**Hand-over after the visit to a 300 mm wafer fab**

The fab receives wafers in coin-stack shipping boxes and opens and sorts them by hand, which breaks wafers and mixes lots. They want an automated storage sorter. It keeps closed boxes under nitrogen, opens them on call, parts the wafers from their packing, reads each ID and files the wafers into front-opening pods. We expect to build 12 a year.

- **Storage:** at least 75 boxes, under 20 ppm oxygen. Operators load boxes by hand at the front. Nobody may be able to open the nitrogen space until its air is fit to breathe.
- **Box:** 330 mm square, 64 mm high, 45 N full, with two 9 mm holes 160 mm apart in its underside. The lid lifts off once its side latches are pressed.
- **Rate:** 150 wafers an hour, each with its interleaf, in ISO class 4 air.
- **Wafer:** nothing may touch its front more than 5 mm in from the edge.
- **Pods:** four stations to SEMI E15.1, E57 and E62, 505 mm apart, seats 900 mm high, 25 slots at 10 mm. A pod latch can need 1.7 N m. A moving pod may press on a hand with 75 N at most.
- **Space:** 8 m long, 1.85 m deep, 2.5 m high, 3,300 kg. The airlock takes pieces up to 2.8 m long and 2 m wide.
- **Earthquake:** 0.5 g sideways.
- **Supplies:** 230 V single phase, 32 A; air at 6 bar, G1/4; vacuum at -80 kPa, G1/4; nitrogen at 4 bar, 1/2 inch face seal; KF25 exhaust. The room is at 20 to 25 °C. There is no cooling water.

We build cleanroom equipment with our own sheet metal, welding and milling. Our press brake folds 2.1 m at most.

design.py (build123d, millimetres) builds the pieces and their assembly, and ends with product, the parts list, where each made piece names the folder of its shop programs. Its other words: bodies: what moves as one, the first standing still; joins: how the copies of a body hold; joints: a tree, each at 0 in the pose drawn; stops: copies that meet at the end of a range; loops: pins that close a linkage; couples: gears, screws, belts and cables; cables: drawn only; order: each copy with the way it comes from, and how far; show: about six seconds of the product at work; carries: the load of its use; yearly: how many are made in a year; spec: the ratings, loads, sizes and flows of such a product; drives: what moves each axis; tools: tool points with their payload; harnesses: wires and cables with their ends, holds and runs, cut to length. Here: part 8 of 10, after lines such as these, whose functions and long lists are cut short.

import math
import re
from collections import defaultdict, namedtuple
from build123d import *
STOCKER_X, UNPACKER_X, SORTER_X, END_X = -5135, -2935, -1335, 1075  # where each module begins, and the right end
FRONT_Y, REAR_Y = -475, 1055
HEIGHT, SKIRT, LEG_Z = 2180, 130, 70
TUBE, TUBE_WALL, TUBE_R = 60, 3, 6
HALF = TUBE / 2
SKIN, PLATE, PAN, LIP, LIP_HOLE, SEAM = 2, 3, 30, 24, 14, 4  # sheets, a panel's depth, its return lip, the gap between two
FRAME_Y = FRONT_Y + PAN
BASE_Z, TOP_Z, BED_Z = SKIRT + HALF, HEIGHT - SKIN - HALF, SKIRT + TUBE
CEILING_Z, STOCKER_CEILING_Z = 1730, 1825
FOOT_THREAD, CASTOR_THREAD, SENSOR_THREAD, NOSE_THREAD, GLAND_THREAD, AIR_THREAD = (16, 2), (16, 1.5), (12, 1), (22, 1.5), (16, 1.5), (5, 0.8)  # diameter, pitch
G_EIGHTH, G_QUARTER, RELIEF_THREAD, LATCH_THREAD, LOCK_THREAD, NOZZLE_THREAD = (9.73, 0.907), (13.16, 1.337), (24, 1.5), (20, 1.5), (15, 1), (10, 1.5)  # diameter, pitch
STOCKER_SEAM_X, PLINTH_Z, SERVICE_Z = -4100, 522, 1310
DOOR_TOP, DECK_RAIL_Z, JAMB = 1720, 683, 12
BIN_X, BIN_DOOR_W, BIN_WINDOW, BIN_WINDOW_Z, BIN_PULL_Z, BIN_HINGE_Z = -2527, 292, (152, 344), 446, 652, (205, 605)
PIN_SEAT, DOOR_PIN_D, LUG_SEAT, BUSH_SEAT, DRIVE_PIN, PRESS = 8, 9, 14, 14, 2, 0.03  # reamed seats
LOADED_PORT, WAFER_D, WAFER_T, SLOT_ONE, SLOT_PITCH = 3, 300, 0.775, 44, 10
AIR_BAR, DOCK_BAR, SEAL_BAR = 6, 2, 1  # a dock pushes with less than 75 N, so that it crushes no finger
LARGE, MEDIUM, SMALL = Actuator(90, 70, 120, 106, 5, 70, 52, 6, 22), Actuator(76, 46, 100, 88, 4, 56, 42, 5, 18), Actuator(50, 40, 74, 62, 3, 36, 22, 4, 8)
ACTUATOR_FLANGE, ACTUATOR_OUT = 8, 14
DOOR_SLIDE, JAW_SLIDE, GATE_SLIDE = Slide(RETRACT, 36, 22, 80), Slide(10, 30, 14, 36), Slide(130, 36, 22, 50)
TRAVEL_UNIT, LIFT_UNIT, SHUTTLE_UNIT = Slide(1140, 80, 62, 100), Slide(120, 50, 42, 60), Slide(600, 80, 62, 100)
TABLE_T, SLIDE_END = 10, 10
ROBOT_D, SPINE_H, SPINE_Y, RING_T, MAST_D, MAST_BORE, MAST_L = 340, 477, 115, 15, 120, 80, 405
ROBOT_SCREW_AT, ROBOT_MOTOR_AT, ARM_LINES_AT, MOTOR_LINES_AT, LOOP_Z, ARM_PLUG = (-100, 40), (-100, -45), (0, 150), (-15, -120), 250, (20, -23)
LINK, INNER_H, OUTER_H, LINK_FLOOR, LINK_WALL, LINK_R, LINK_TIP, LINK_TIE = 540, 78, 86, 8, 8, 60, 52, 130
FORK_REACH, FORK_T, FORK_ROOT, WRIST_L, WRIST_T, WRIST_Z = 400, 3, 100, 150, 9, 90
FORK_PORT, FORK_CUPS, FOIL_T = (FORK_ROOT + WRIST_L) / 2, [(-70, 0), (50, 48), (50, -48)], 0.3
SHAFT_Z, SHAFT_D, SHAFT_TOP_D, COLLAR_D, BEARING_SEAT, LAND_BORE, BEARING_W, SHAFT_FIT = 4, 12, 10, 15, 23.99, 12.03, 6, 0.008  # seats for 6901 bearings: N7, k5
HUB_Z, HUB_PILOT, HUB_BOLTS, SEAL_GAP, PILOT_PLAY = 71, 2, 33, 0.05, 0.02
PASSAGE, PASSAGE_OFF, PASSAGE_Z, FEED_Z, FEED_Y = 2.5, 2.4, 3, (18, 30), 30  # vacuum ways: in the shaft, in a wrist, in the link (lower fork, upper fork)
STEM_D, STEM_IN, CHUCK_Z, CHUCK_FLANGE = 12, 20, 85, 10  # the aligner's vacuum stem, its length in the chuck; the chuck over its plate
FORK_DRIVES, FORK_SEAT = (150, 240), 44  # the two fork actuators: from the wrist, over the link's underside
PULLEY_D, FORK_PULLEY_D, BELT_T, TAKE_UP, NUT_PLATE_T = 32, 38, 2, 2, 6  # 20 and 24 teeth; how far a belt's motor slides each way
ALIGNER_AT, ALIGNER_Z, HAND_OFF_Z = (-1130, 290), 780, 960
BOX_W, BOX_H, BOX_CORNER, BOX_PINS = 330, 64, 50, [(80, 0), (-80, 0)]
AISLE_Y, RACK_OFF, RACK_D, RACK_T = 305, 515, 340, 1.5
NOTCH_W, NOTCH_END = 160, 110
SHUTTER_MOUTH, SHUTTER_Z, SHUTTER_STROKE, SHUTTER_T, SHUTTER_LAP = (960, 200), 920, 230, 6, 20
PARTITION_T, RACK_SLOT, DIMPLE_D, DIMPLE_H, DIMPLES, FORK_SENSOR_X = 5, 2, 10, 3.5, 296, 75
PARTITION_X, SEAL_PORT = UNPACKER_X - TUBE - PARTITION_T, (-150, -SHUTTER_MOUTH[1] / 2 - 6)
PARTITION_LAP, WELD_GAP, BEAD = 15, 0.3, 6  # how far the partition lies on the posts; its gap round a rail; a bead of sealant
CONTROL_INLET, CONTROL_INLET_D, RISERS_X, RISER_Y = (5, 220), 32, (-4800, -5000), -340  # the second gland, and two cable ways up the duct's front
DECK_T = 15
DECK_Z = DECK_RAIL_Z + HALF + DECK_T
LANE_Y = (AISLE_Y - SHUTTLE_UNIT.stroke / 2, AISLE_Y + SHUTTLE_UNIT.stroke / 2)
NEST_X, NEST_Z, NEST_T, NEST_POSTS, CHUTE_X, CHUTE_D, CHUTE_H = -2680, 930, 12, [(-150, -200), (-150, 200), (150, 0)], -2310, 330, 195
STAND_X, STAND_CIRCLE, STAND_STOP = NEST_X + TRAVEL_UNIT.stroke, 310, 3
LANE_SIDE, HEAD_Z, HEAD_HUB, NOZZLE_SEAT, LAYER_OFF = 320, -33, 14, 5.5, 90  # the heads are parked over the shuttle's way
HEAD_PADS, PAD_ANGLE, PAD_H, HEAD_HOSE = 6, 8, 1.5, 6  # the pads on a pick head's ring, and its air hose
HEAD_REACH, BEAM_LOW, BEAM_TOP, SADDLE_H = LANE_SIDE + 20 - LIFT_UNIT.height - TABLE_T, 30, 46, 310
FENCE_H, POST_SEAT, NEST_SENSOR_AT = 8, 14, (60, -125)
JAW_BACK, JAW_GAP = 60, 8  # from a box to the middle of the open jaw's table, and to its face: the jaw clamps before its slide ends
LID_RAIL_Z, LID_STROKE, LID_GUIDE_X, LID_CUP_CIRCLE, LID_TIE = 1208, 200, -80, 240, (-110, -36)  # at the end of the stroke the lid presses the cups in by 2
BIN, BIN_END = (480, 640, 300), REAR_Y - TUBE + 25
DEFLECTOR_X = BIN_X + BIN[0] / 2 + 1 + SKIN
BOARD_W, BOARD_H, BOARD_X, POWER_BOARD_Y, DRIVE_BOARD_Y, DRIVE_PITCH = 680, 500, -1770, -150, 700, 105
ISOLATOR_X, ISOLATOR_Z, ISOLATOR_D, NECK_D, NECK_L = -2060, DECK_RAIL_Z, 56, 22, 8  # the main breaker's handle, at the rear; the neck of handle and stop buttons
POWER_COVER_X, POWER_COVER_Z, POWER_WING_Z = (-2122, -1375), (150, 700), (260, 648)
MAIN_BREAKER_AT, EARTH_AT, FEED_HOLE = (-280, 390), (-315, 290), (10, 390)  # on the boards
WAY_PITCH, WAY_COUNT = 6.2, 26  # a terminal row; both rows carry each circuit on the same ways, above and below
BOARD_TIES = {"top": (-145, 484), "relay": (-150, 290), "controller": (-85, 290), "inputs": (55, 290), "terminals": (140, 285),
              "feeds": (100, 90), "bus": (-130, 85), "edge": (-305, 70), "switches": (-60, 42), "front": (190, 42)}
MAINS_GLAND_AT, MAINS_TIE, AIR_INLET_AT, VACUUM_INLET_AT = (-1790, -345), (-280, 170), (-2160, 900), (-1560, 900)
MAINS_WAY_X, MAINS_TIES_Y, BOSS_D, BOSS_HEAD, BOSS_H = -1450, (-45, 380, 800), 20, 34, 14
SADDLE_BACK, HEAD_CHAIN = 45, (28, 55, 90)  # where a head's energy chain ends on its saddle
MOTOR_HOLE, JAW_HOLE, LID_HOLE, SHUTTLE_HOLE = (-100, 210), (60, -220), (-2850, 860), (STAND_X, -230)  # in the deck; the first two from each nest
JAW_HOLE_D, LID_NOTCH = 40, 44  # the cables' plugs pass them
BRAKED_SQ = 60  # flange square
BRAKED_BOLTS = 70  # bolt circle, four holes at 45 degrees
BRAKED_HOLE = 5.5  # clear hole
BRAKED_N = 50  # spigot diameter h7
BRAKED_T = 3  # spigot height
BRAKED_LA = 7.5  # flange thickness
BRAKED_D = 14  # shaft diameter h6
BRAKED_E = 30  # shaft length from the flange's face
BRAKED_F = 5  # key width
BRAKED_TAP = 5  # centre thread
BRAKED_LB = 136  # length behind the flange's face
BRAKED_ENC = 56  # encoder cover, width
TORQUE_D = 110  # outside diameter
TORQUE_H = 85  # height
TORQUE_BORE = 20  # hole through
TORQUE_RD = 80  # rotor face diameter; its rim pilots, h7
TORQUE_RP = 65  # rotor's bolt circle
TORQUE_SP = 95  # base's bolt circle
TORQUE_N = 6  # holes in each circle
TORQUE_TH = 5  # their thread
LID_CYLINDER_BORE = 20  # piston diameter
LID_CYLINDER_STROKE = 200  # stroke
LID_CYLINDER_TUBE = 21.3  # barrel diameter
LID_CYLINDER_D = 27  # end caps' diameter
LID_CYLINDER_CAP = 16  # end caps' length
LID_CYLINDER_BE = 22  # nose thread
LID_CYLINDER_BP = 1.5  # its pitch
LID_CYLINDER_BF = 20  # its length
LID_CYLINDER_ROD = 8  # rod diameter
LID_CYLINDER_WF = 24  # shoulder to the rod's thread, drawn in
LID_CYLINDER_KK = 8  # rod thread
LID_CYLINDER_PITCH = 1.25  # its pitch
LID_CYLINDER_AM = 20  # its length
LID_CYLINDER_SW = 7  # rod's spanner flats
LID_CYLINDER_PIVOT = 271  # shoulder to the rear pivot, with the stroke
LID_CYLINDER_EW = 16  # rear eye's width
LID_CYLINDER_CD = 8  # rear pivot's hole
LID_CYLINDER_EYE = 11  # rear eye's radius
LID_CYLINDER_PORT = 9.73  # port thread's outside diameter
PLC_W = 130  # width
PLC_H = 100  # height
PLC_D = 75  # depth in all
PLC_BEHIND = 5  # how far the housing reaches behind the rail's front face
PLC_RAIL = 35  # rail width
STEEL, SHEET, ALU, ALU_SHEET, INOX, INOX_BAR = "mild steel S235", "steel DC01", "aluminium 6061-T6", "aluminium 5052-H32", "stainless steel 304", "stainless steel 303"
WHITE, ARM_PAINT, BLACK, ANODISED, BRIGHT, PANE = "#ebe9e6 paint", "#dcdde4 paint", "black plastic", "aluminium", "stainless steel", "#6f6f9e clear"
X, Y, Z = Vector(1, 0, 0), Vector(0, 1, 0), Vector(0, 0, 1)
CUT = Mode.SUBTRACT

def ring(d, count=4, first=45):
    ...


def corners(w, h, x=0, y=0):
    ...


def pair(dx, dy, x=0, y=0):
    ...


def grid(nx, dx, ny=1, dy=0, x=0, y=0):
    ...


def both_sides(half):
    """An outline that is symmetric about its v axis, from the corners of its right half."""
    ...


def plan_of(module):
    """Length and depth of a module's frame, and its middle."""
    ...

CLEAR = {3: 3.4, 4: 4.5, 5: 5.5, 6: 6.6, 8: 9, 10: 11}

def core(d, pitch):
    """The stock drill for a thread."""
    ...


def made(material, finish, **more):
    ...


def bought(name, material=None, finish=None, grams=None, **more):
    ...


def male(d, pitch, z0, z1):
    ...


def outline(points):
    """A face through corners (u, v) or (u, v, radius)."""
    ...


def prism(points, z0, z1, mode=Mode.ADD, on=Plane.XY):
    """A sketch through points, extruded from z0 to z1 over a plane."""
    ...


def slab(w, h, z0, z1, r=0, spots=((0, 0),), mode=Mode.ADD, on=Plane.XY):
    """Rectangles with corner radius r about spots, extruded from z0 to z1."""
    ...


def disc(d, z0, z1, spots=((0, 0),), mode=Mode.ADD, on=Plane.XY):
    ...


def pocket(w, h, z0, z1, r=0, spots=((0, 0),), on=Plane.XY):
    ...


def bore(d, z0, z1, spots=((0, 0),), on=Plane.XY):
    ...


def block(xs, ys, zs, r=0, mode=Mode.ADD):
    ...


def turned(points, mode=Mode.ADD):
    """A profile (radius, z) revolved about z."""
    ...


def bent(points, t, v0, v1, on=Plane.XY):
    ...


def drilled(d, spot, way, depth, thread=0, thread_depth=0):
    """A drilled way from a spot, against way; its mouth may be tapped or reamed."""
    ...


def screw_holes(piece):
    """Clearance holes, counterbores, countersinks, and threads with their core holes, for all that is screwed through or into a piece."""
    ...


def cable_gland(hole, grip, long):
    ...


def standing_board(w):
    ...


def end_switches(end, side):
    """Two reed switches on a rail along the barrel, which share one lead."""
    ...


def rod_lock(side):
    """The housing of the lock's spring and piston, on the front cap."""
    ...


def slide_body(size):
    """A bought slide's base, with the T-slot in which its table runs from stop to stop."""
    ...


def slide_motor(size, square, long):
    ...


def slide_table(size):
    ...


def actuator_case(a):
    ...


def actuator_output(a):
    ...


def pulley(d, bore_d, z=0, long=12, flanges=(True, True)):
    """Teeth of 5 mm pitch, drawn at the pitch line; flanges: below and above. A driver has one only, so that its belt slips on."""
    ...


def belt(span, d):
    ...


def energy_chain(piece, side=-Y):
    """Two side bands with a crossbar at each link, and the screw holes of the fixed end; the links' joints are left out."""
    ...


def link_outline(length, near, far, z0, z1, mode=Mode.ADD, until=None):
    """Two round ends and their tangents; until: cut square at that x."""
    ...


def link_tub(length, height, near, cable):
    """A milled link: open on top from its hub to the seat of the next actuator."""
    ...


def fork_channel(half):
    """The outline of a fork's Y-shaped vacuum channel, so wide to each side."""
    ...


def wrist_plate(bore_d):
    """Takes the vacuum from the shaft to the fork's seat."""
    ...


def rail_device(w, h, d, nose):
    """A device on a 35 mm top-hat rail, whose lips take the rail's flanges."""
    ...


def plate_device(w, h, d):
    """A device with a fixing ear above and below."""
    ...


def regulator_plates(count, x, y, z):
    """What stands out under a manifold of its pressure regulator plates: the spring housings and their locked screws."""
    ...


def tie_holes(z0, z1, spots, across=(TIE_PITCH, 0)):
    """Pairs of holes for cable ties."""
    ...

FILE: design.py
@bought("AC servo motor 60 flange, 0.4 kW, 3000 rpm, brake", "aluminium", "black paint", 1357)
def make_braked_servo():
    top = (Align.CENTER, Align.CENTER, Align.MAX)
    with BuildPart() as housing:
        Box(BRAKED_SQ, BRAKED_SQ, BRAKED_LB - 0.3 * BRAKED_ENC, align=top)
        chamfer(housing.edges().filter_by(Axis.Z), 0.06 * BRAKED_SQ)
        with Locations((0, 0, -BRAKED_LA)):
            with PolarLocations(BRAKED_BOLTS / 2, 4, 45):
                Cylinder(BRAKED_HOLE, BRAKED_LB, align=top, mode=Mode.SUBTRACT)  # room for the screws
        with Locations((0, 0, 0.3 * BRAKED_ENC - BRAKED_LB)):
            Box(BRAKED_ENC, BRAKED_ENC, 0.3 * BRAKED_ENC, align=top)  # encoder cover
        with Locations((0, 0, BRAKED_T / 2)):
            Cylinder(BRAKED_N / 2, BRAKED_T)
        with PolarLocations(BRAKED_BOLTS / 2, 4, 45):
            Cylinder(BRAKED_HOLE / 2, 3 * BRAKED_LA, mode=Mode.SUBTRACT)
        with Locations((0, BRAKED_SQ / 2, -0.55 * BRAKED_LB), (0, BRAKED_SQ / 2, 0.45 * BRAKED_ENC - BRAKED_LB)):
            Box(0.3 * BRAKED_SQ, 0.3 * BRAKED_SQ, 0.2 * BRAKED_ENC)  # plug bases
        with Locations((0, 0, BRAKED_T)):
            Cylinder(BRAKED_D / 2 + 0.1, BRAKED_T + 0.8 * BRAKED_LB, align=top, mode=Mode.SUBTRACT)
    return housing.part


@bought("AC servo motor 60 flange, 0.4 kW, 3000 rpm, brake", "steel", "bright steel", 203)
def make_braked_servo_shaft():
    with BuildPart() as shaft:
        with Locations((0, 0, BRAKED_E)):
            Cylinder(BRAKED_D / 2, BRAKED_E + 0.75 * BRAKED_LB, align=(Align.CENTER, Align.CENTER, Align.MAX))
        chamfer(shaft.edges().group_by(Axis.Z)[-1], BRAKED_D * 0.04)
        with Locations((0, BRAKED_D / 2 + 0.4 * BRAKED_F, 0.58 * BRAKED_E)):
            Box(BRAKED_F, BRAKED_D / 2, 0.6 * BRAKED_E, align=(Align.CENTER, Align.MAX, Align.CENTER))  # key
        with Locations((0, 0, BRAKED_E)):
            Cylinder(BRAKED_TAP / 2, 4 * BRAKED_TAP, mode=Mode.SUBTRACT)
    return shaft.part


@bought("timing pulley 5 mm, 20 teeth, clamp hub, bore 10", "aluminium", ANODISED, 35)
def make_screw_pulley():
    with BuildPart() as piece:
        pulley(PULLEY_D, 10, long=15)
    return piece.part


@bought("timing pulley 5 mm, 20 teeth, clamp hub, bore 14", "aluminium", ANODISED, 32)
def make_motor_pulley():
    with BuildPart() as piece:
        pulley(PULLEY_D, 14, long=16, flanges=(False, True))
        pocket(5.05, 9.3, 0, 16, 0, [(0, 4.65)])
    return piece.part


@bought("timing belt round-tooth 5 mm, 9 wide, endless, 270 long", "rubber", "black rubber", 10)
def make_lift_belt():
    with BuildPart() as piece:
        belt(ROBOT_SCREW_AT[1] - ROBOT_MOTOR_AT[1], PULLEY_D)
    return piece.part


@made(ALU, ANODISED)
def make_robot_top_ring():
    with BuildPart() as piece:
        disc(ROBOT_D - 0.1, 0, RING_T)
        bore(MAST_D + 3, 0, RING_T)
        bore(BUSH_SEAT, 0, RING_T, [ROBOT_SCREW_AT])
        screw_holes("Robot top ring")
    return piece.part


@made(INOX, BRIGHT)
def make_robot_shell():
    with BuildPart() as piece:
        turned([(ROBOT_D / 2, 0), (ROBOT_D / 2 + RACK_T, 0), (ROBOT_D / 2 + RACK_T, SPINE_H + RING_T), (ROBOT_D / 2, SPINE_H + RING_T)])
        screw_holes("Robot shell")
    return piece.part


@bought("hollow servo actuator with strain wave reducer 20, 100 to 1, 40 N m, built-in drive 48 V 200 W with safe torque off, spring-applied brake", "steel", "black paint", 2300)
def make_large_actuator():
    with BuildPart() as piece:
        actuator_case(LARGE)
        bore(LARGE.out + 1, 0.95, ACTUATOR_FLANGE)
        screw_holes("Large actuator")
    return piece.part


@bought("hollow servo actuator with strain wave reducer 20, 100 to 1, 40 N m, built-in drive 48 V 200 W with safe torque off, spring-applied brake", "steel", "bright steel", 600)
def make_large_actuator_output():
    with BuildPart() as piece:
        actuator_output(LARGE)
        screw_holes("Large actuator output")
    return piece.part


@bought("hollow servo actuator with strain wave reducer 17, 100 to 1, 24 N m, built-in drive 48 V 100 W with safe torque off, spring-applied brake", "steel", "black paint", 1330)
def make_medium_actuator():
    with BuildPart() as piece:
        actuator_case(MEDIUM)
        bore(MEDIUM.out + 1, 0.95, ACTUATOR_FLANGE)
        screw_holes("Medium actuator")
    return piece.part


@bought("hollow servo actuator with strain wave reducer 17, 100 to 1, 24 N m, built-in drive 48 V 100 W with safe torque off, spring-applied brake", "steel", "bright steel", 350)
def make_medium_actuator_output():
    with BuildPart() as piece:
        actuator_output(MEDIUM)
        screw_holes("Medium actuator output")
    return piece.part


@bought("hollow servo actuator with strain wave reducer 11, 50 to 1, 3.5 N m, built-in drive 48 V 30 W, slotted flange", "steel", "black paint", 420)
def make_small_actuator():
    with BuildPart() as piece:
        actuator_case(SMALL)
        bore(SMALL.out + 1, 0.95, ACTUATOR_FLANGE)
        pocket(CLEAR[3] + 2 * TAKE_UP, CLEAR[3], 0, ACTUATOR_FLANGE, CLEAR[3] / 2, ring(SMALL.bolts, 3, 0))
    return piece.part


@bought("hollow servo actuator with strain wave reducer 11, 50 to 1, 3.5 N m, built-in drive 48 V 30 W, slotted flange", "steel", "bright steel", 130)
def make_small_actuator_output():
    with BuildPart() as piece:
        actuator_output(SMALL)
        screw_holes("Small actuator output")
    return piece.part


@made(ALU, WHITE)
def make_inner_link():
    with BuildPart() as piece:
        link_tub(LINK, INNER_H, LINK_R, LARGE.bore)
        screw_holes("Inner link")
    return piece.part


@made(ALU_SHEET, WHITE)
def make_inner_link_cover():
    with BuildPart() as piece:
        link_outline(LINK, LINK_R, LINK_TIP, 0, SKIN, until=LINK - LINK_TIP)
        screw_holes("Inner link cover")
    return piece.part


@made(ALU, WHITE)
def make_outer_link():
    """A deep pocket at the elbow; a raised floor for the fork actuators; between the wrist's bearings a close bore that hands two vacuum lines to the shaft."""
    with BuildPart() as piece:
        link_outline(LINK, LINK_TIP, LINK_TIP, 0, OUTER_H)
        link_outline(LINK, LINK_TIP - LINK_WALL, LINK_TIP - LINK_WALL, FORK_SEAT, OUTER_H, CUT)
        link_outline(LINK, LINK_TIP - LINK_WALL, LINK_TIP - LINK_WALL, LINK_FLOOR, FORK_SEAT, CUT, LINK - FORK_DRIVES[1] - 40)
        pocket(SMALL.body + 0.2 + 2 * TAKE_UP, SMALL.body + 0.2, 3, FORK_SEAT, SMALL.body / 2 + 0.1, [(LINK - back, 0) for back in FORK_DRIVES])
        pocket(80, 80, LINK_FLOOR, FORK_SEAT, 12, [(LINK - 70, 0)])
        bore(MEDIUM.bore, 0, LINK_FLOOR)
        low, high = SHAFT_Z + BEARING_W, FORK_SEAT - BEARING_W
        for d, z0, z1 in ((LAND_BORE, low, high), (20, low, low + 1), (20, high - 1, high), (BEARING_SEAT, 0, low), (BEARING_SEAT, high, FORK_SEAT)):
            bore(d, z0, z1, [(LINK, 0)])
        for side, z in zip((1, -1), FEED_Z):
            drilled(PASSAGE, (LINK, side * LINK_TIP, z), side * Y, LINK_TIP - 5)
            drilled(core(*AIR_THREAD), (LINK, side * FEED_Y, FORK_SEAT), Z, FORK_SEAT - z + 2, AIR_THREAD[0], 7)
        bore(5, 0, LINK_FLOOR, grid(1, 0, 3, 12, LINK_TIE, 6))  # for cable ties
        screw_holes("Outer link")
    return piece.part


@made(ALU_SHEET, WHITE)
def make_outer_link_cover():
    with BuildPart() as piece:
        link_outline(LINK, LINK_TIP, LINK_TIP, 0, SKIN)
        bore(44, 0, SKIN, [(LINK, 0)])
        screw_holes("Outer link cover")
    return piece.part


@made(INOX_BAR, BRIGHT)
def make_wrist_shaft():
    """Its collar carries both forks on the link's upper bearing. Two vacuum ways run up from grooves in its land, which seals by its narrow gap and so draws dust inward."""
    with BuildPart() as piece:
        seat, land, top = (SHAFT_D + SHAFT_FIT) / 2, (SHAFT_D - SEAL_GAP) / 2, (SHAFT_TOP_D + PRESS) / 2
        low, high, level, neck, step = SHAFT_Z + BEARING_W, FORK_SEAT - BEARING_W, FORK_SEAT + ACTUATOR_OUT, WRIST_Z - HUB_PILOT, WRIST_Z + SLOT_PITCH
        outlets = (WRIST_Z + PASSAGE_Z, step + PASSAGE_Z)
        groove = lambda z: [(land, z - PASSAGE / 2), (land - 0.8, z - PASSAGE / 2), (land - 0.8, z + PASSAGE / 2), (land, z + PASSAGE / 2)]
        turned([(0, SHAFT_Z), (5.5, SHAFT_Z), (seat, SHAFT_Z + 1), (seat, low), (land, low), *groove(FEED_Z[0]), *groove(FEED_Z[1]), (land, high), (seat, high),
                (seat, FORK_SEAT), (COLLAR_D / 2, FORK_SEAT), (COLLAR_D / 2, level), (seat, level),
                (seat, neck), (land, neck), *groove(outlets[0]), (land, step), (top, step), (top, step + WRIST_T - 1), (4.6, step + WRIST_T), (0, step + WRIST_T)])
        block((-SHAFT_D, 0.5 - SHAFT_TOP_D / 2), (-5, 5), (step + 1, step + WRIST_T), mode=CUT)  # the set screw's flat
        for side, inlet, outlet in zip((-1, 1), FEED_Z, outlets):
            drilled(PASSAGE, (side * PASSAGE_OFF, 0, SHAFT_Z), -Z, outlet + 1.5 - SHAFT_Z)
            for z in (inlet, outlet):
                drilled(2, (side * land, 0, z), side * X, land - PASSAGE_OFF)
        screw_holes("Wrist shaft")
    return piece.part


@bought("BEARING 6901")
def make_wrist_bearing_inner():
    with BuildPart() as piece:
        turned([(6, 0), (7.9, 0), (7.9, 6), (6, 6)])
    return piece.part


@bought("BEARING 6901")
def make_wrist_bearing_outer():
    with BuildPart() as piece:
        turned([(8.2, 0), (12, 0), (12, 6), (8.2, 6)])
    return piece.part


@bought("timing pulley 5 mm, 24 teeth, clamp hub, bore 12", "aluminium", ANODISED, 35)
def make_wrist_pulley():
    """Stands on the shaft's collar; its boss carries the hub's inner rings."""
    with BuildPart() as piece:
        disc(COLLAR_D, 0, 13)
        pulley(FORK_PULLEY_D, SHAFT_D)
        bore(SHAFT_D, 12, 13)
    return piece.part


@bought("idler timing pulley 5 mm, 24 teeth, with a tapped flange, bored for two 6901", "aluminium", ANODISED, 44)
def make_wrist_hub():
    """Rides on the wrist shaft and carries the lower fork."""
    with BuildPart() as piece:
        long = WRIST_Z - HUB_Z
        pulley(FORK_PULLEY_D, 20)
        turned([(10, 12), (21, 12), (21, long), (10, long)])
        bore(BEARING_SEAT, 0, BEARING_W)
        bore(BEARING_SEAT, long - HUB_PILOT - BEARING_W, long)
        screw_holes("Wrist hub")
    return piece.part


@bought("ground spacer ring 12 x 15 x 5", "stainless steel", BRIGHT, 2.4)
def make_hub_spacer():
    with BuildPart() as piece:
        long = WRIST_Z - HUB_Z - HUB_PILOT - 2 * BEARING_W
        disc(COLLAR_D, 0, long)
        bore(SHAFT_D + 0.1, 0, long)
    return piece.part


@bought("timing pulley 5 mm, 24 teeth, flange mount", "aluminium", ANODISED, 34)
def make_low_fork_pulley():
    with BuildPart() as piece:
        pulley(FORK_PULLEY_D, SMALL.bore, flanges=(True, False))
        screw_holes("Low fork pulley")
    return piece.part


@bought("timing pulley 5 mm, 24 teeth, flange mount, long hub", "aluminium", ANODISED, 60)
def make_high_fork_pulley():
    with BuildPart() as piece:
        pulley(FORK_PULLEY_D, SMALL.bore, 13, flanges=(True, False))
        turned([(SMALL.bore / 2, 0), (17, 0), (17, 13), (SMALL.bore / 2, 13)])
        screw_holes("High fork pulley")
    return piece.part


@bought("timing belt round-tooth 5 mm, 9 wide, endless, 420 long", "rubber", "black rubber", 15)
def make_low_fork_belt():
    with BuildPart() as piece:
        belt(FORK_DRIVES[0], FORK_PULLEY_D)
    return piece.part


@bought("timing belt round-tooth 5 mm, 9 wide, endless, 600 long", "rubber", "black rubber", 21)
def make_high_fork_belt():
    with BuildPart() as piece:
        belt(FORK_DRIVES[1], FORK_PULLEY_D)
    return piece.part


@made(ALU, ANODISED)
def make_lower_wrist():
    with BuildPart() as piece:
        wrist_plate(SHAFT_D)
        disc(BEARING_SEAT - PILOT_PLAY, 0.5 - HUB_PILOT, 0)  # a pilot in the hub's bearing seat keeps the gap round the shaft
        bore(SHAFT_D, -HUB_PILOT, 0)
        screw_holes("Lower wrist")
    return piece.part


@made(ALU, ANODISED)
def make_upper_wrist():
    with BuildPart() as piece:
        wrist_plate(SHAFT_TOP_D)
        drilled(CLEAR[4], (-26, 0, WRIST_T / 2), -X, 12)
        screw_holes("Upper wrist")
    return piece.part


@made("ceramic Al2O3", "#f1ede0 plastic")
def make_wafer_fork():
    """The origin under the wafer's middle; the slot clears the aligner's chuck. Three cups at -80 kPa hold a wafer with 37 N."""
    with BuildPart() as piece:
        root = FORK_ROOT - FORK_REACH
        prism([(root, -32, 3), (-150, -32, 60), (-90, -60, 40), (70, -60, 10), (70, -36, 10), (-40, -36, 35), (-40, 36, 35), (70, 36, 10), (70, 60, 10), (-90, 60, 40), (-150, 32, 60), (root, 32, 3)], 0, FORK_T)
        prism(fork_channel(5.2), 0, FOIL_T, CUT)
        prism(fork_channel(1.5), 0, 1.3, CUT)
        bore(14, FORK_T - 0.3, FORK_T, FORK_CUPS)
        bore(2, 0, FORK_T, FORK_CUPS)
        screw_holes("Wafer fork")
    return piece.part


@made(INOX, BRIGHT)
def make_fork_foil():
    """Bonded into the fork's underside, it shuts the vacuum channel."""
    with BuildPart() as piece:
        prism(fork_channel(5), 0, FOIL_T)
        bore(PASSAGE, 0, FOIL_T, [(FORK_PORT - FORK_REACH, 0)])
    return piece.part


@made(ALU, ANODISED)
def make_aligner_plate():
    with BuildPart() as piece:
        prism(both_sides([(84, -192, 10), (84, 70, 10)]), 0, 12)
        bore(STEM_D, 0, 12)
        drilled(core(*AIR_THREAD), (0, 70, 6), Y, 66, AIR_THREAD[0], 7)
        screw_holes("Aligner plate")
    return piece.part


@made(INOX_BAR, BRIGHT)
def make_vacuum_stem():
    """Stands still in the motor's bore, and centres the motor; its tip seals in the spinning chuck by a narrow gap."""
    with BuildPart() as piece:
        foot, pilot, tip, top = (STEM_D + PRESS) / 2, (TORQUE_BORE - PILOT_PLAY) / 2, STEM_D / 2 - SEAL_GAP, CHUCK_Z + STEM_IN
        turned([(0, -11.5), (5.5, -11.5), (foot, -10.5), (foot, 0), (pilot, 0), (pilot, 10), (9, 12), (9, CHUCK_Z - 2), (tip, CHUCK_Z - 2), (tip, top - 1), (5.5, top), (0, top)])
        drilled(4, (0, 0, top), Z, top + 8)
        drilled(3, (0, foot, -6), Y, foot)
    return piece.part


@bought("torque motor 110 x 85, 3 N m, 500 rpm, hole 20", "steel", "black paint", 2400)
def make_torque_motor():
    low = (Align.CENTER, Align.CENTER, Align.MIN)
    with BuildPart() as stator:
        Cylinder(TORQUE_D / 2, TORQUE_H - 4, align=low)
        chamfer(stator.edges(), 1.5)
        with Locations((0, 0, 0.15 * TORQUE_H)):
            Cylinder(TORQUE_RD / 2 + 0.3, TORQUE_H, align=low, mode=Mode.SUBTRACT)
        Cylinder(TORQUE_BORE / 2, TORQUE_H, mode=Mode.SUBTRACT)
        with PolarLocations(TORQUE_SP / 2, TORQUE_N):
            Cylinder(TORQUE_TH / 2, 3 * TORQUE_TH, mode=Mode.SUBTRACT)
        with Locations((0, -TORQUE_D / 2 - 4, 0.2 * TORQUE_H)):
            Box(36, 24, 22)  # cable outlet
    return stator.part


@bought("torque motor 110 x 85, 3 N m, 500 rpm, hole 20", "steel", "bright steel", 1600)
def make_torque_motor_rotor():
    top = (Align.CENTER, Align.CENTER, Align.MAX)
    with BuildPart() as rotor:
        with Locations((0, 0, TORQUE_H)):
            Cylinder(TORQUE_RD / 2, 0.85 * TORQUE_H - 0.3, align=top)
            Cylinder(TORQUE_BORE / 2, TORQUE_H, align=top, mode=Mode.SUBTRACT)
            with PolarLocations(TORQUE_RP / 2, TORQUE_N):
                Cylinder(TORQUE_TH / 2, 1.5 * TORQUE_TH, align=top, mode=Mode.SUBTRACT)
    return rotor.part


@made("PEEK ESD", BLACK)
def make_aligner_chuck():
    """A flat top with a shallow vacuum pocket; its skirt centres it on the rotor's rim."""
    with BuildPart() as piece:
        top = HAND_OFF_Z - ALIGNER_Z - 12 - CHUCK_Z
        rim = (TORQUE_RD + PILOT_PLAY) / 2
        turned([(STEM_D / 2, 0), (rim, 0), (rim, -3), (44, -3), (44, CHUCK_FLANGE), (25, CHUCK_FLANGE, 2), (25, top), (21, top), (21, top - 0.5), (STEM_D / 2, top - 0.5)])
        screw_holes("Aligner chuck")
    return piece.part


@bought("through-beam line sensor for wafer edges, 24 V 5 W", "aluminium", "black paint", 520)
def make_notch_sensor():
    with BuildPart() as piece:
        wafer = HAND_OFF_Z - ALIGNER_Z - 12
        prism([(-14, 0), (14, 0), (14, wafer - 50), (40, wafer - 50), (40, wafer - 22), (12, wafer - 22), (12, wafer + 30), (40, wafer + 30), (40, wafer + 58), (-14, wafer + 58)], -16, 16, on=Plane.YZ)
        screw_holes("Notch sensor")
    return piece.part


@bought("wafer ID reader with a lit camera head above and one below the wafer, on its stand, 24 V 12 W", "aluminium", ANODISED, 1250)
def make_id_camera():
    """The lower head reads the SEMI T7 and M12 marks on the wafer's back."""
    with BuildPart() as piece:
        wafer = HAND_OFF_Z - ALIGNER_Z - 12
        slab(32, 24, 0, wafer + 150, 2)
        block((-28, 28), (0, 62), (wafer + 70, wafer + 190), 4)
        disc(34, wafer + 50, wafer + 70, [(0, 32)])
        block((-28, 28), (0, 62), (wafer - 130, wafer - 70), 4)
        disc(34, wafer - 70, wafer - 50, [(0, 32)])
        screw_holes("ID camera")
    return piece.part

# ---------------------------------------------------------------- unpacker inside
@made(ALU, ANODISED)
def make_deck():
    with BuildPart() as piece:
        long, deep, x, y = plan_of("Unpacker")
        chutes = [(CHUTE_X - x, v - y) for v in LANE_Y]
        slab(long - 2 * TUBE - 10, deep - 40, 0, DECK_T, 10)
        bore(CHUTE_D - 2 * RACK_T, 0, DECK_T, chutes)
        bore(CHUTE_D + 0.5, DECK_T - 5, DECK_T, chutes)
        pocket(30, 420, 0, DECK_T, 15, grid(6, 70, 2, 560, 230))
        ways = [SHUTTLE_HOLE]
        pocket(2 * LID_NOTCH, LID_NOTCH, 0, DECK_T, 10, [(LID_HOLE[0] - LID_NOTCH / 2 - x, LID_HOLE[1] - y)])
        bore(JAW_HOLE_D, 0, DECK_T, [(NEST_X + JAW_HOLE[0] - x, v + JAW_HOLE[1] - y) for v in LANE_Y])
        for v, side in zip(LANE_Y, (-1, 1)):
            anchor = (NEST_X + TRAVEL_UNIT.stroke / 2 + HEAD_CHAIN[0] - x, v + side * (LANE_SIDE + HEAD_CHAIN[1]) - y)
            tie_holes(0, DECK_T, [anchor], (0, 18))
            pocket(90, 20, 0, DECK_T, 8, [(anchor[0] - 70, anchor[1])])
            ways.append((NEST_X + MOTOR_HOLE[0], v + side * MOTOR_HOLE[1]))
        bore(26, 0, DECK_T, [(u - x, v - y) for u, v in ways])
        screw_holes("Deck")
    return piece.part


@made(ALU, ANODISED)
def make_nest_plate():
    """Notched for the box robot's fork; the jaw pushes the box against its fence."""
    with BuildPart() as piece:
        block((-175, 175), (-BOX_W / 2 - 92, BOX_W / 2 + 55), (-NEST_T, 0), 10)
        block((-200, NOTCH_END), (-NOTCH_W / 2, NOTCH_W / 2), (-NEST_T, 0), 15, CUT)
        block((-60, 60), (BOX_W / 2 + 0.5, BOX_W / 2 + 20), (0, FENCE_H), 4)
        bore(POST_SEAT, -NEST_T, 0, NEST_POSTS)
        bore(JAW_HOLE_D, -NEST_T, 0, [JAW_HOLE])
        screw_holes("Nest plate")
    return piece.part


@made(ALU, ANODISED)
def make_nest_post():
    with BuildPart() as piece:
        long, r = NEST_Z - NEST_T - DECK_Z, POST_SEAT / 2 + 0.025
        turned([(0, 0), (12, 0), (12.5, 0.5), (12.5, long), (r, long), (r, long + 10), (r - 0.5, long + 11), (0, long + 11)])
        screw_holes("Nest post")
    return piece.part


@made("acetal (POM)", "white plastic")
def make_moving_jaw():
    """Presses the box against the nest's fence and its latches clear."""
    with BuildPart() as piece:
        prism([(-18, -16, 3), (38, -16, 5), (38, -30), (44, -30), (44, 30), (38, 30), (38, 16, 5), (-18, 16, 3)], 0, 6)
        block((38, JAW_BACK - JAW_GAP), (-60, 60), (-18, 12), 3)
        screw_holes("Moving jaw")
    return piece.part


@bought("guided air slide cylinder 10 x 10, two end switches, 47 N at 6 bar", "aluminium", ANODISED, 90)
def make_jaw_slide():
    with BuildPart() as piece:
        slide_body(JAW_SLIDE)
        screw_holes("Jaw slide")
    return piece.part


@bought("guided air slide cylinder 10 x 10, two end switches, 47 N at 6 bar", "stainless steel", BRIGHT, 60)
def make_jaw_slide_table():
    with BuildPart() as piece:
        slide_table(JAW_SLIDE)
        screw_holes("Jaw slide table")
    return piece.part


@made(INOX, BRIGHT)
def make_chute():
    with BuildPart() as piece:
        turned([(CHUTE_D / 2 - RACK_T, 0), (CHUTE_D / 2, 0), (CHUTE_D / 2, CHUTE_H), (CHUTE_D / 2 - RACK_T, CHUTE_H)])
    return piece.part


@made(INOX, BRIGHT)
def make_deflector():
    """Stands on the runner's flange, parts the bins from the electrics, and slides packing from both chutes into the bins."""
    with BuildPart() as piece:
        reach, half = CHUTE_X + CHUTE_D / 2 + 5 - DEFLECTOR_X, (LANE_Y[1] - LANE_Y[0] + CHUTE_D) / 2 + 20
        bent([(reach, DECK_RAIL_Z - 10), (reach, DECK_RAIL_Z - 30), (0, BED_Z + BIN[2] + 15), (0, BED_Z + 10)], SKIN, -half, half, Plane.XZ)
    return piece.part


@made(INOX, BRIGHT)
def make_bin():
    """Folded up from one blank, its corners welded."""
    with BuildPart() as piece:
        for on, across, along in ((Plane.XZ, *BIN[:2]), (Plane.YZ, *BIN[1::-1])):
            bent(both_sides([(across / 2, BIN[2]), (across / 2, 0)])[::-1], 1, 2.5 - along / 2, along / 2 - 2.5, on)
        pocket(110, 30, -BIN[1], BIN[1], 14, [(0, BIN[2] - 50)], Plane.XZ)
    return piece.part


@made(INOX, BRIGHT)
def make_bin_runner():
    """A tray with two windows for the downflow; its rear flange is the bins' stop."""
    with BuildPart() as piece:
        half, front = DEFLECTOR_X - BIN_X, FRAME_Y + 10 - BIN_END
        bent(both_sides([(half, 40), (half, 0)])[::-1], SKIN, 2.5, -front, Plane.XZ)
        bent([(-10, 0), (SKIN, 0), (SKIN, 40)], SKIN, 4.5 - half, half - 4.5, Plane.YZ)
        pocket(BIN[0] - 100, BIN[1] - 80, 0, SKIN, 20, pair(0, BIN[1] + 40, 0, front / 2))
    return piece.part


@bought("sealed ball screw linear actuator 80 x 1140, lead 20, servo 200 W", "aluminium", ANODISED, 11500)
def make_travel_module():
    with BuildPart() as piece:
        slide_body(TRAVEL_UNIT)
        slide_motor(TRAVEL_UNIT, 60, 120)
        screw_holes("Travel module")
    return piece.part


@bought("sealed ball screw linear actuator 80 x 1140, lead 20, servo 200 W", "aluminium", "black paint", 900)
def make_travel_module_table():
    with BuildPart() as piece:
        slide_table(TRAVEL_UNIT)
        screw_holes("Travel module table")
    return piece.part


@bought("sealed ball screw linear actuator 80 x 600, lead 20, servo 200 W", "aluminium", ANODISED, 7200)
def make_shuttle_module():
    with BuildPart() as piece:
        slide_body(SHUTTLE_UNIT)
        slide_motor(SHUTTLE_UNIT, 60, 120)
        screw_holes("Shuttle module")
    return piece.part


@bought("sealed ball screw linear actuator 80 x 600, lead 20, servo 200 W", "aluminium", "black paint", 900)
def make_shuttle_module_table():
    with BuildPart() as piece:
        slide_table(SHUTTLE_UNIT)
        screw_holes("Shuttle module table")
    return piece.part


@bought("sealed ball screw linear actuator 50 x 120, lead 5, servo 100 W with brake", "aluminium", ANODISED, 1700)
def make_lift_module():
    with BuildPart() as piece:
        slide_body(LIFT_UNIT)
        slide_motor(LIFT_UNIT, 40, 120)
        screw_holes("Lift module")
    return piece.part


@bought("sealed ball screw linear actuator 50 x 120, lead 5, servo 100 W with brake", "aluminium", "black paint", 250)
def make_lift_module_table():
    with BuildPart() as piece:
        slide_table(LIFT_UNIT)
        screw_holes("Lift module table")
    return piece.part


@made(ALU, ANODISED)
def make_head_saddle():
    with BuildPart() as piece:
        half = TRAVEL_UNIT.table / 2
        block((-half, half), (-TRAVEL_UNIT.width / 2, 20), (0, 10))
        prism(both_sides([(half, 0), (half, 10), (34, 10, 11), (34, SADDLE_H, 6)]), -SADDLE_BACK, -20, on=Plane.XZ)
        bore(5, -SADDLE_BACK, 0, corners(2 * HEAD_CHAIN[0], 18, 0, HEAD_CHAIN[2]) + [(HEAD_CHAIN[0], SADDLE_H - 40)], Plane.XZ)
        screw_holes("Head saddle")
    return piece.part


@bought("energy chain 19 x 20, bend radius 76, 840 long, with its fixed end bracket", "PA6", BLACK, 185)
def make_head_chain():
    with BuildPart() as piece:
        energy_chain("Head chain")
    return piece.part


@made(ALU, ANODISED)
def make_head_arm():
    """A foot on the lift module's table, a beam to the middle of the lane, and a stem that takes the air down."""
    with BuildPart() as piece:
        near, far, hub = 22 - HEAD_REACH, -22 - HEAD_REACH, HEAD_Z + HEAD_HUB
        prism([(0, -30), (0, BEAM_TOP), (far, BEAM_TOP, 6), (far, hub), (near, hub), (near, BEAM_LOW, 9), (-10, BEAM_LOW, 9), (-10, -30)], -24, 24, on=Plane.YZ)
        drilled(core(*NOZZLE_THREAD), (0, -HEAD_REACH, hub), -Z, 45, NOZZLE_THREAD[0], 16)
        drilled(core(*AIR_THREAD), (0, -HEAD_REACH, BEAM_TOP), Z, 22, AIR_THREAD[0], 7)
        tie_holes(BEAM_LOW, BEAM_TOP, [(12, -125)])
        screw_holes("Head arm")
    return piece.part


@made(ALU, ANODISED)
def make_pick_head():
    """The nozzle's jets follow the ramp and spread under the disc, where the pressure falls."""
    with BuildPart() as piece:
        turned([(5.1, NOZZLE_SEAT), (16, NOZZLE_SEAT), (36, 0), (140, 0), (140, 4), (148, 4), (148, 6), (22, 10), (22, HEAD_HUB), (5.1, HEAD_HUB)])
        bore(8, 0, HEAD_HUB, [(0, LAYER_OFF)])
    return piece.part


@made(INOX_BAR, BRIGHT)
def make_head_nozzle():
    """A hollow screw that holds the disc on its stem and blows five jets outward."""
    with BuildPart() as piece:
        turned([(0, -5), (11.5, -5), (12, -4.5), (12, 0), (5, 0), (5, 19), (4, 20), (0, 20)])
        drilled(5, (0, 0, 20), Z, 23)
        for spot in ring(2, 5, 0):
            bore(1.5, 0, 12, on=Plane((0, 0, -1.8), z_dir=(*spot, 0)))
        for spot in pair(0, 17):  # for a pin spanner
            drilled(2.5, (*spot, -5), -Z, 2.5)
    return piece.part


@made("PEEK ESD", BLACK)
def make_head_ring():
    """Bonded to the disc with epoxy; its pads bear on the outer 3 mm of a wafer, and the air leaves between them."""
    with BuildPart() as piece:
        turned([(140.1, PAD_H), (150, PAD_H), (150, 6), (140.1, 6)])
        pad = Plane.XZ * outline([(147, 0), (150, 0), (150, PAD_H), (147, PAD_H)])
        revolve([place * pad for place in PolarLocations(0, HEAD_PADS)], Axis.Z, PAD_ANGLE)
    return piece.part


@bought("laser distance and contrast sensor M12 x 1, 24 V", "stainless steel", BLACK, 35, threads=[male(*SENSOR_THREAD, -45, 0)])
def make_layer_sensor():
    with BuildPart() as piece:
        disc(12, -45, 0)
    return piece.part


@made(ALU, ANODISED)
def make_stand_plate():
    with BuildPart() as piece:
        prism([(u, v, 15) for u, v in ring(STAND_CIRCLE + 60, 3, 60)], 0, 10)
        bore(10, 0, 10, ring(STAND_CIRCLE, 3, 60))
        screw_holes("Stand plate")
    return piece.part


@made("PEEK ESD", BLACK)
def make_stand_pin():
    """The wafer's outer 3 mm lie on its shoulder, and its cone stops the wafer's edge."""
    with BuildPart() as piece:
        top = HAND_OFF_Z - DECK_Z - SHUTTLE_UNIT.height - TABLE_T
        turned([(0, 1), (4.5, 1), (5.03, 2), (5.03, 10), (8, 10), (8, top), ((STAND_CIRCLE - WAFER_D) / 2 - 0.4, top), (3, top + STAND_STOP), (0, top + STAND_STOP)])
    return piece.part


@made(ALU, ANODISED)
def make_lid_bracket():
    with BuildPart() as piece:
        block((UNPACKER_X + 8 - NEST_X, 35), (-50, 50), (0, 15), 8)
        bore(22, 0, 15)
        bore(21, 0, 15, [(LID_GUIDE_X, 0)])
        tie_holes(0, 15, [LID_TIE], (0, 14))
        screw_holes("Lid bracket")
    return piece.part


@bought("linear ball bush 12 x 21 x 57, long", "bearing steel", "bright steel", 80)
def make_guide_bush():
    with BuildPart() as piece:
        turned([(6.03, 0), (10.5, 0), (10.5, 57), (6.03, 57)])
    return piece.part


@bought("hardened shaft 12 h6 x 300", "stainless steel", "chrome", 265)
def make_guide_rod():
    with BuildPart() as piece:
        disc(12, 0, 300)
    return piece.part


@bought("round air cylinder 20 x 200 with spring-applied rod lock, magnetic piston, two end switches, 188 N at 6 bar", "aluminium", ANODISED, 204, threads=[male(*NOSE_THREAD, 0, 20)])
def make_lid_cylinder():
    end = LID_CYLINDER_EYE - LID_CYLINDER_PIVOT  # rear cap's face
    with BuildPart() as body:
        with Locations((0, 0, -LID_CYLINDER_CAP / 2), (0, 0, end + LID_CYLINDER_CAP / 2)):
            Cylinder(LID_CYLINDER_D / 2, LID_CYLINDER_CAP)
        chamfer(body.edges(), 0.5)
        with Locations((0, 0, end / 2)):
            Cylinder(LID_CYLINDER_TUBE / 2, -end - LID_CYLINDER_CAP)
        with Locations((0, 0, -LID_CYLINDER_CAP + 1), (0, 0, end + LID_CYLINDER_CAP - 1)):
            Cylinder(LID_CYLINDER_TUBE / 2 + 0.5, 4)  # barrel rolled into the caps
        with Locations((0, 0, LID_CYLINDER_BF / 2)):
            Cylinder(LID_CYLINDER_BE / 2, LID_CYLINDER_BF)
        chamfer(body.edges().group_by(Axis.Z)[-1], LID_CYLINDER_BP * 0.6)
        with Locations((0, 0, end - LID_CYLINDER_EYE / 2)):
            Box(LID_CYLINDER_EW, 2 * LID_CYLINDER_EYE, LID_CYLINDER_EYE)
        with Locations(Location((0, 0, -LID_CYLINDER_PIVOT), (0, 90, 0))):
            Cylinder(LID_CYLINDER_EYE, LID_CYLINDER_EW)
            Cylinder(LID_CYLINDER_CD / 2, 2 * LID_CYLINDER_EW, mode=Mode.SUBTRACT)
        with Locations((0, 0, end / 2)):
            Cylinder(LID_CYLINDER_BORE / 2, -end - 2 * LID_CYLINDER_CAP, mode=Mode.SUBTRACT)
        with Locations((0, 0, LID_CYLINDER_BF - LID_CYLINDER_CAP)):
            Cylinder(LID_CYLINDER_ROD / 2 + 0.1, 2 * LID_CYLINDER_BF, mode=Mode.SUBTRACT)
        with Locations(Location((0, LID_CYLINDER_D / 2, -LID_CYLINDER_CAP / 2), (90, 0, 0)), Location((0, LID_CYLINDER_D / 2, end + LID_CYLINDER_CAP / 2), (90, 0, 0))):
            Cylinder(LID_CYLINDER_PORT / 2, 10, mode=Mode.SUBTRACT)
        end_switches(end, Y)
        rod_lock(X)
    return body.part


@bought("round air cylinder 20 x 200 with spring-applied rod lock, magnetic piston, two end switches, 188 N at 6 bar", "stainless steel", "chrome", 125, threads=[male(8, 1.25, 24, 44)])
def make_lid_cylinder_rod():
    low = LID_CYLINDER_EYE - LID_CYLINDER_PIVOT + LID_CYLINDER_CAP + 0.1
    with BuildPart() as rod:
        with Locations((0, 0, low)):
            Cylinder(LID_CYLINDER_BORE / 2 - 0.1, -LID_CYLINDER_CAP - LID_CYLINDER_STROKE - low - 0.1, align=(Align.CENTER, Align.CENTER, Align.MIN))  # piston
            Cylinder(LID_CYLINDER_ROD / 2, LID_CYLINDER_WF - low, align=(Align.CENTER, Align.CENTER, Align.MIN))
        flat = LID_CYLINDER_WF - LID_CYLINDER_BF - 0.5
        with Locations((LID_CYLINDER_SW, 0, LID_CYLINDER_WF - flat / 2), (-LID_CYLINDER_SW, 0, LID_CYLINDER_WF - flat / 2)):
            Box(LID_CYLINDER_SW, LID_CYLINDER_ROD, flat, mode=Mode.SUBTRACT)  # spanner flats
        with Locations((0, 0, LID_CYLINDER_WF + LID_CYLINDER_AM / 2)):
            Cylinder(LID_CYLINDER_KK / 2, LID_CYLINDER_AM)
        chamfer(rod.edges().group_by(Axis.Z)[-1], LID_CYLINDER_PITCH * 0.6)
    return rod.part


@made(ALU, ANODISED)
def make_lid_plate():
    with BuildPart() as piece:
        disc(LID_CUP_CIRCLE + 30, 0, 12)
        bore(8, 0, 12)
        bore(11.98, 0, 12, [(LID_GUIDE_X, 0)])
        bore(G_EIGHTH[0], 0, 12, ring(LID_CUP_CIRCLE, 3, 0))
    return piece.part


@bought("vacuum suction cup 30 mm, flat, nitrile, G1/8 male, 24 N", "rubber NBR", "black rubber", 15, threads=[male(9.73, 0.907, 0, 7.5)])
def make_lid_cup():
    with BuildPart() as piece:
        turned([(1.75, 7.5), (4.865, 7.5), (4.865, 0), (7, 0), (7, -10), (15, -16), (15, -17), (13, -17), (1.75, -13)])
    return piece.part


@made(INOX, BRIGHT)
def make_power_board():
    with BuildPart() as piece:
        standing_board(BOARD_W)
        tie_holes(-PLATE, 0, BOARD_TIES.values(), (0, 16))
        tie_holes(-PLATE, 0, [MAINS_TIE], (20, 0))
        screw_holes("Power board")
    return piece.part


@made(INOX, BRIGHT)
def make_power_cover():
    """Shuts off the mains gear behind the right door, and by its wing from the bins; it comes off with a key only."""
    with BuildPart() as piece:
        left, right = POWER_COVER_X
        bent([(right, -SKIN), (left, -SKIN), (left, POWER_BOARD_Y - FRAME_Y)][::-1], SKIN, *POWER_WING_Z)
        block((left + 2 * SKIN + 0.5, right), (-SKIN, 0), POWER_COVER_Z)
        pocket(90, 100, left - SKIN, left + 2 * SKIN, 20, [(72, POWER_WING_Z[1])], Plane.YZ)  # for the front lane's lines
        screw_holes("Power cover")
    return piece.part


@made(INOX, BRIGHT)
def make_drive_board():
    with BuildPart() as piece:
        standing_board(BOARD_W)
        bore(40, -PLATE, 0, [FEED_HOLE])
        tie_holes(-PLATE, 0, [(FEED_HOLE[0], FEED_HOLE[1] - 290)], (20, 0))
        screw_holes("Drive board")
    return piece.part


@made(INOX, BRIGHT)
def make_supply_boss():
    """Welded into the floor; ISO 228 G1/4 right through, for the fab's line below and the machine's above."""
    with BuildPart() as piece:
        turned([(0, -BOSS_H), (BOSS_D / 2 - 0.5, -BOSS_H), (BOSS_D / 2, 0.5 - BOSS_H), (BOSS_D / 2, 0), (BOSS_HEAD / 2, 0), (BOSS_HEAD / 2, BOSS_H - 0.5), (BOSS_HEAD / 2 - 0.5, BOSS_H), (0, BOSS_H)])
        bore(G_QUARTER[0], -BOSS_H, BOSS_H)
    return piece.part


@bought("sealed cable gland for a 32 hole, with strain relief, a plain insert for 13 to 18 and a many-hole one, clip-in", "PA6", BLACK, 45)
def make_mains_gland():
    with BuildPart() as piece:
        cable_gland(CONTROL_INLET_D, 17, 33)
    return piece.part


@bought("top-hat rail 35 x 7.5, 540 long", "steel", "zinc steel", 175)
def make_din_rail():
    with BuildPart() as piece:
        prism(both_sides([(13.5, 0), (13.5, 6.5), (17.5, 6.5), (17.5, 7.5), (12.5, 7.5), (12.5, 1)]), -270, 270, on=Plane.YZ)
        screw_holes("DIN rail")
    return piece.part


@bought("moulded-case breaker 3-pole 32 A 25 kA, with terminal covers and a cable operator", "BMC", "grey plastic", 760)
def make_main_breaker():
    with BuildPart() as piece:
        slab(76, 130, 0, 70, 2)
        slab(44, 60, 70, 100, 2)
        screw_holes("Main breaker")
    return piece.part


@bought("rotary handle for a moulded-case breaker, red on yellow, for three padlocks, with clip-on collar and 1.3 m push-pull cable", "PA6", "#a81410 plastic", 120)
def make_isolator_handle():
    with BuildPart() as piece:
        turned([(0, -TUBE - NECK_L), (NECK_D / 2, -TUBE - NECK_L), (NECK_D / 2, 0), (ISOLATOR_D / 2, 0), (ISOLATOR_D / 2, 12, 2), (0, 12)])
        slab(ISOLATOR_D - 4, 14, 12, 28, 4)
        bore(8, -7, 7, grid(3, 15, y=20), Plane.XZ)
    return piece.part


@bought("contactor 3-pole 25 A, coil 24 V DC, with spring clip for a 35 mm rail", "PA6", "grey plastic", 254)
def make_contactor():
    with BuildPart() as piece:
        rail_device(45, 85, 100, 51)
    return piece.part


@bought("circuit breaker 2-pole C16 230 V, with spring clip for a 35 mm rail", "PA6", "white plastic", 136)
def make_breaker():
    with BuildPart() as piece:
        rail_device(35.6, 85, 72, 45)
    return piece.part


@bought("circuit breaker 2-pole C10 230 V, with spring clip for a 35 mm rail", "PA6", "white plastic", 136)
def make_small_breaker():
    with BuildPart() as piece:
        rail_device(35.6, 85, 72, 45)
    return piece.part


@bought("electronic fuse 48 V DC 8 A, terminals above and below, with spring clip for a 35 mm rail", "PA6", "grey plastic", 70)
def make_arm_fuse():
    with BuildPart() as piece:
        rail_device(18, 85, 72, 45)
    return piece.part


@bought("brake chopper for a 48 V bus, on at 53 V, with resistor 5 ohm, 20 W, 500 J a stop, two pairs of terminals, with spring clip for a 35 mm rail", "aluminium", ANODISED, 240)
def make_brake_chopper():
    """On the arm's side of its fuse: takes what the arm gives back as it slows"""
    with BuildPart() as piece:
        rail_device(22.5, 85, 100, 60)
    return piece.part


@bought("rail power supply 24 V 20 A 480 W, current-limited, with spring clip for a 35 mm rail", "aluminium", ANODISED, 1039)
def make_power_supply():
    with BuildPart() as piece:
        rail_device(85, 125, 131, 110)
    return piece.part


@bought("safety relay 24 V, eight two-channel inputs, four outputs, a delayed one and one 6 A contact pair, with spring clip for a 35 mm rail", "PA6", "yellow plastic", 430)
def make_safety_relay():
    with BuildPart() as piece:
        rail_device(67.5, 100, 118, 80)
    return piece.part


@bought("PLC CPU with two bus ports, 14 in, 10 out, 130 wide, 24 V", "PC", "dark grey plastic", 520)
def make_controller():
    with BuildPart() as housing:
        with Locations((0, 0, -PLC_BEHIND)):
            Box(PLC_W, PLC_H, PLC_D * 0.7, align=(Align.CENTER, Align.CENTER, Align.MIN))
            Box(PLC_W, PLC_H * 0.5, PLC_D, align=(Align.CENTER, Align.CENTER, Align.MIN))  # the front with lamps
        Box(PLC_W, PLC_RAIL + 0.4, 1.3, align=(Align.CENTER, Align.CENTER, Align.MAX), mode=Mode.SUBTRACT)  # room for the rail's flanges
        Box(PLC_W, PLC_RAIL - 4, PLC_BEHIND, align=(Align.CENTER, Align.CENTER, Align.MAX), mode=Mode.SUBTRACT)  # hook above and latch below stay
        count = max(int(PLC_W // 6), 2)
        with Locations((0, PLC_H * 0.4, PLC_D * 0.7 - PLC_BEHIND), (0, -PLC_H * 0.4, PLC_D * 0.7 - PLC_BEHIND)):
            with GridLocations(5.08, 1, count, 1):
                Cylinder(1.8, 6, mode=Mode.SUBTRACT)  # terminal screws
        with Locations((0, PLC_H / 2, PLC_D * 0.5), (0, -PLC_H / 2, PLC_D * 0.5)):
            with GridLocations(5.08, 1, count, 1):
                Box(3, 12, 3, mode=Mode.SUBTRACT)  # wire entries
    return housing.part


@bought("PLC input and output block with bus ports fused 4 A, 32 in, 32 out, 140 wide, 24 V, with spring clip for a 35 mm rail", "PC", "dark grey plastic", 620)
def make_input_output_block():
    with BuildPart() as piece:
        rail_device(140, 100, 75, 60)
    return piece.part


@bought("row of 26 multi-deck rail terminals 4 mm2, 32 A, earth ways bonded to the rail, the 24 V ways fused 10 A and the logic way 8 A, with spring clip for a 35 mm rail", "PA6", "grey plastic", 290)
def make_terminal_row():
    with BuildPart() as piece:
        rail_device(WAY_COUNT * WAY_PITCH, 56, 45, 30)
    return piece.part


@bought("four-axis servo drive 230 V 1.2 kW, 90 x 168 x 170", "aluminium", "dark grey plastic", 2400)
def make_servo_drive():
    with BuildPart() as piece:
        plate_device(90, 168, 170)
        pocket(17, 50, 169, 170, 1, grid(4, 20, 2, 80))
        screw_holes("Servo drive")
    return piece.part


@bought("fanless industrial computer with a powered HDBaseT port, 24 V 90 W", "aluminium", "black paint", 3200)
def make_computer():
    with BuildPart() as piece:
        plate_device(220, 168, 80)
        pocket(5, 168, 70, 80, 0, grid(14, 14))
        screw_holes("Computer")
    return piece.part


VALVE_MANIFOLD = f"valve manifold, 18 solenoid valves in zones for dumped air, holding air and vacuum, twelve M8 sensor sockets, 24 V, field bus; regulator plates under the three seals' valves, locked at {SEAL_BAR} bar"


@bought(VALVE_MANIFOLD, "aluminium", ANODISED, 2600)
def make_valve_manifold():
    with BuildPart() as piece:
        plate_device(340, 88, 35)
        slab(10, 80, 35, 70, 0, grid(18, 13, x=39))
        slab(84, 80, 35, 70, 2, [(-122, 0)])
        regulator_plates(3, 45.5, -44, 19)
        screw_holes("Valve manifold")
    return piece.part


@bought("air filter-regulator G1/4, 800 L/min, with a branch block and a monitored two-channel dump valve 24 V that vents when dead", "aluminium", ANODISED, 900)
def make_air_service_unit():
    with BuildPart() as piece:
        plate_device(94, 154, 50)
        disc(40, 50, 73, [(0, 20)])
        slab(22, 30, 50, 78, 2, pair(26, 0, 18, -50))  # the dump valve's two coils
        screw_holes("Air service unit")
    return piece.part


# ---------------------------------------------------------------- stocker inside
@made(INOX, BRIGHT)
def make_partition():
    """Its upright edges lie on the two posts, and are notched round the rails."""
    with BuildPart() as piece:
        half = (REAR_Y - FRAME_Y) / 2 - TUBE
        block((-half, half), (SKIRT - SHUTTER_Z, TOP_Z + HALF - TUBE_R - SHUTTER_Z), (0, PARTITION_T))
        block((-half - PARTITION_LAP, half + PARTITION_LAP), (BASE_Z - SHUTTER_Z, TOP_Z - SHUTTER_Z), (0, PARTITION_T))
        rails = [(side, z) for side in (-1, 1) for z in (BASE_Z, STOCKER_CEILING_Z, TOP_Z)] + [(1, PLINTH_Z), (1, SERVICE_Z)]
        pocket(TUBE, TUBE + 2 * WELD_GAP, 0, PARTITION_T, TUBE_R, [(side * (half + HALF), z - SHUTTER_Z) for side, z in rails])
        pocket(*SHUTTER_MOUTH, 0, PARTITION_T, 4)  # a sling goes through it
        bore(AIR_THREAD[0], 0, PARTITION_T, [SEAL_PORT])
        screw_holes("Partition")
    return piece.part
